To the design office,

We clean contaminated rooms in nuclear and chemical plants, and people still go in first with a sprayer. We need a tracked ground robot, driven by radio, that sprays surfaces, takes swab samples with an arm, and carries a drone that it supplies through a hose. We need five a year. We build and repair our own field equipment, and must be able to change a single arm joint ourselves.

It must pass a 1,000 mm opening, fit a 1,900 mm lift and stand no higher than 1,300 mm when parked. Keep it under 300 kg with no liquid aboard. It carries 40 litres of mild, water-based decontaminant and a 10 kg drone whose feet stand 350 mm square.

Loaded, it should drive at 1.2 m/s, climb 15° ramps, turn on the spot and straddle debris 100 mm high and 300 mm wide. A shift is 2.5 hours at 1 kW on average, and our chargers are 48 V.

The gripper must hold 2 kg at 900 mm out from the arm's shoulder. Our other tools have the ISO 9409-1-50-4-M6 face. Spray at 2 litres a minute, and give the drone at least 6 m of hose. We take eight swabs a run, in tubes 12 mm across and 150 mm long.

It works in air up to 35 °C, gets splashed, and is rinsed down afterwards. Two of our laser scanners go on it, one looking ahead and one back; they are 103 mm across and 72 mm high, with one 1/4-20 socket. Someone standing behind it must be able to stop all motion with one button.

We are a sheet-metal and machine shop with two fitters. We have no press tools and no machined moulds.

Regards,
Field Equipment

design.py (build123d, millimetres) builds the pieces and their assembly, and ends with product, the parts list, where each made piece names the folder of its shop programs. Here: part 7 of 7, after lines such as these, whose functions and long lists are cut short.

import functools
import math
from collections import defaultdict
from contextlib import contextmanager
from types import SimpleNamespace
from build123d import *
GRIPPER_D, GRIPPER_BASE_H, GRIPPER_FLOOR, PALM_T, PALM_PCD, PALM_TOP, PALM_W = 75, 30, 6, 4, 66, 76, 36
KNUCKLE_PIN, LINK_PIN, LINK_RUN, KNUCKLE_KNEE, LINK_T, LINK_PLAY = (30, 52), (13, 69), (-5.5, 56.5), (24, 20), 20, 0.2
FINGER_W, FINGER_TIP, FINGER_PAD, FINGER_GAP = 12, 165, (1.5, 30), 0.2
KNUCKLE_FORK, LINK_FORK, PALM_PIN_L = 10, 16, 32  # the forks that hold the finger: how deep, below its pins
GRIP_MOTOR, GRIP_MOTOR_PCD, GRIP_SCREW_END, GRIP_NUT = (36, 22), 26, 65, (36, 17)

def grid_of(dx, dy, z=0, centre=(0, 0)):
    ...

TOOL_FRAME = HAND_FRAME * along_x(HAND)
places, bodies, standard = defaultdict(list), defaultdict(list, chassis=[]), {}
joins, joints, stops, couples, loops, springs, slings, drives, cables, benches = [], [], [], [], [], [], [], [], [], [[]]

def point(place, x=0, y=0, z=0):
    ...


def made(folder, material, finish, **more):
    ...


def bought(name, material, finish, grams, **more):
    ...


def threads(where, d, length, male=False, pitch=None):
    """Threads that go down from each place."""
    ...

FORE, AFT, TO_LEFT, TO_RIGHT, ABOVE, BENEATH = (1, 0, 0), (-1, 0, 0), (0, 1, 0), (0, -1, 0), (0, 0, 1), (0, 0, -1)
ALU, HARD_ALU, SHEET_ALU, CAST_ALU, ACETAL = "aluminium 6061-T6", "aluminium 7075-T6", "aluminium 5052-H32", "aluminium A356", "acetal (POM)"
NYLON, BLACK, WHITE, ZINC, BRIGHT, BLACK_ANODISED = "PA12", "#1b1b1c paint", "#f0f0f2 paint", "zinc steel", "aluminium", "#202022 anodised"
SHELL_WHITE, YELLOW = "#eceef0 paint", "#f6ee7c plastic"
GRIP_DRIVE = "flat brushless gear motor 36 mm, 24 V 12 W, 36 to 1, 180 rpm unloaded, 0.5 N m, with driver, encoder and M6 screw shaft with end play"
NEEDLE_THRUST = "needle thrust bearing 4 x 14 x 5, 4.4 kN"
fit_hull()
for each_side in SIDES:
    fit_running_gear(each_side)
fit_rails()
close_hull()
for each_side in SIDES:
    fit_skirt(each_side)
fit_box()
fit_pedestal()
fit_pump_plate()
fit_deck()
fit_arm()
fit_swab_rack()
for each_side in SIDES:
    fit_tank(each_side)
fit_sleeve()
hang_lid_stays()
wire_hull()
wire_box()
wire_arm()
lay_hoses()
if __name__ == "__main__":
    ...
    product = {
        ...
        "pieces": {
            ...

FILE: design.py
            "Thrust bearing cage": bought(NEEDLE_THRUST, "bearing steel", "steel", 2),
            "Knuckle link": made("knuckle_link", HARD_ALU, BLACK_ANODISED),
            "Parallel link": made("parallel_link", HARD_ALU, BLACK_ANODISED),
            "Finger": made("finger", ALU, BRIGHT),
            "Finger pad": made("finger_pad", "rubber NBR", "black rubber"),
            "Flange dowel": {"bought": "ISO2338 6x12"},
            "Finger pin": {"bought": f"ISO2338 4x{LINK_T}"},
            "Palm pin": {"bought": f"ISO2338 4x{PALM_PIN_L}"},
            "Port cover": made("port_cover", NYLON, "#f2f2f0 plastic"),
            "Grip nut": made("grip_nut", "phosphor bronze", "bronze"),
            "Grip motor": bought(GRIP_DRIVE, "steel", "steel", 120, threads=threads(grid_of(GRIP_MOTOR_PCD, 0), 3, 6)),
            "Grip screw": bought(GRIP_DRIVE, "steel", "steel", 10, threads=threads([Pos(0, 0, GRIP_SCREW_END - GRIPPER_BASE_H)], 6, GRIP_SCREW_END - GRIPPER_BASE_H - PALM_T, True)),
            "Lance clamp": made("lance_clamp", ALU, BRIGHT),
            "Lance": made("lance", "stainless steel 316", "stainless steel"),
            "Fan nozzle": bought("flat fan spray nozzle M6, 80 deg, 2.4 l/min at 3 bar", "stainless steel 316", "stainless steel", 9, threads=threads([Pos()], 6, 6, True)),
            "Push fitting": bought("push-in fitting M6 for 6 mm tube", "stainless steel 316", "stainless steel", 9, threads=threads([Pos()], 6, 6, True)),
            "P-clip": bought("P-clip for 6 mm tube, 12 wide, M6", "PA6", "black plastic", 1),
            "Hose loop": bought("webbing loop 15 mm, polyester", "webbing", YELLOW, 1),
            **standard,
        },
        "bodies": bodies,
        "joins": joins,
        "joints": joints,
        "stops": stops,
        "loops": loops,
        "couples": couples,
        "springs": springs,
        "slings": slings,
        "drives": drives,
        "order": benches[0],
        # Supply rails; each lead has both its cores unless it is drawn as a red and a black one
        #   48 V, 200 A: battery > power unit (contactor, electronic fuses) > two track drivers (100 A peak each), headlamps, and 30 A by the tail's plug to the fuse box
        #     The key switch on the tail closes the contactor and resets the fuses; the charge socket beside it reaches the battery through a 30 A one
        #   24 V, 42 A: arm supply > contactor > fuse box > arm (5 A, held to 10 A by its controller, 10 A fuse), reel driver (30 A peak), valve board (5 A)
        #     The shunt regulator on the fuse box burns what arm and reel feed back as they brake
        #   12 V, 12.5 A: computer supply > computer, safety relay and network switch, which feeds the radio and both scanners
        #   5 V, 1 A: camera interface > camera module
        # Track motors: phases by the orange leads, brake and encoder by the grey ones, from the track drivers; CAN rises to the computer
        # Arm: 24 V and Ethernet by one plug to its controller. The joint bus (2 x 0.75 mm2 in PTFE, CAN and Ethernet) runs from one 12 A slip ring to the next,
        #   and each joint board and torque board taps it; the last slip ring, of 2 A, feeds grip motor and camera interface
        #   A joint board drives its motor (three red leads, 8 A peak), and reads the Hall sensors (grey lead), the code disc and the joint's magnet
        #   A torque board reads the strain gauges on its hub (white leads), and answers on CAN
        # Reel motor: red lead from the reel driver. Pump, both solenoids, flow sensor and level probes: valve board, on CAN
        # Antennas: two on the box's back for the radio and one on the tail for the power unit's receiver, each by a coaxial lead
        # Stop buttons: the deck's opens the safety relay, which drops the 24 V contactor and, by the white wires, the track drives; the hull's drops the 48 V contactor
        #   With the 24 V gone, each joint board shorts its motor's phases
        # Liquid: tanks > ball valves > strainers > manifold > pump > flow sensor > valve block > the arm's lance, or rotary union > reel > coupling
        #   The relief valve on the pump's outlet returns what the nozzles don't take to the manifold
        "cables": cables,
        "rolls": {"along": FORE, "wheels": [["right track", "Sprocket ring-1"], ["left track", "Sprocket ring-2"]]},  # it runs on the belts that these drive
        "tools": [{"on": "Palm-1", "at": point(TOOL_FRAME, z=FINGER_TIP - FINGER_PAD[1] / 2), "payload_kg": 2}],
        # Two tanks of 20 litres, and the drone on its deck
        "carries": [{"on": ["Tank-1"], "newtons": 200}, {"on": ["Tank-2"], "newtons": 200}, {"on": ["Deck-1"], "newtons": 100}],
        # The mass is an estimate: the chassis' 180 kg, and 65 kg for all that it carries, with empty tanks
        "spec": {"grams": 245000, "volts": 48, "watts": 1000, "run_hours": 2.5},
        "show": [
            {"move": {"roll": 540, "reel": 360}, "seconds": 1.5},
            {"move": {"shoulder": 110, "elbow": -70, "wrist": -25}, "seconds": 1.5},
            {"move": {"base": -50, "forearm roll": 30, "tool roll": 70}, "seconds": 1.2},
            {"move": {"base": 30, "forearm roll": -30, "tool roll": -70, "shoulder": 130, "elbow": -90, "grip": -1400}, "seconds": 2},
            {"move": {"base": 70.6, "shoulder": 76, "elbow": -42, "forearm roll": 0, "wrist": 12, "tool roll": 0, "grip": -1800}, "seconds": 1.5},
            {"move": {"shoulder": 91.3, "elbow": -41.8, "wrist": 14.2, "grip": -610}, "seconds": 1.5},
        ],
    }
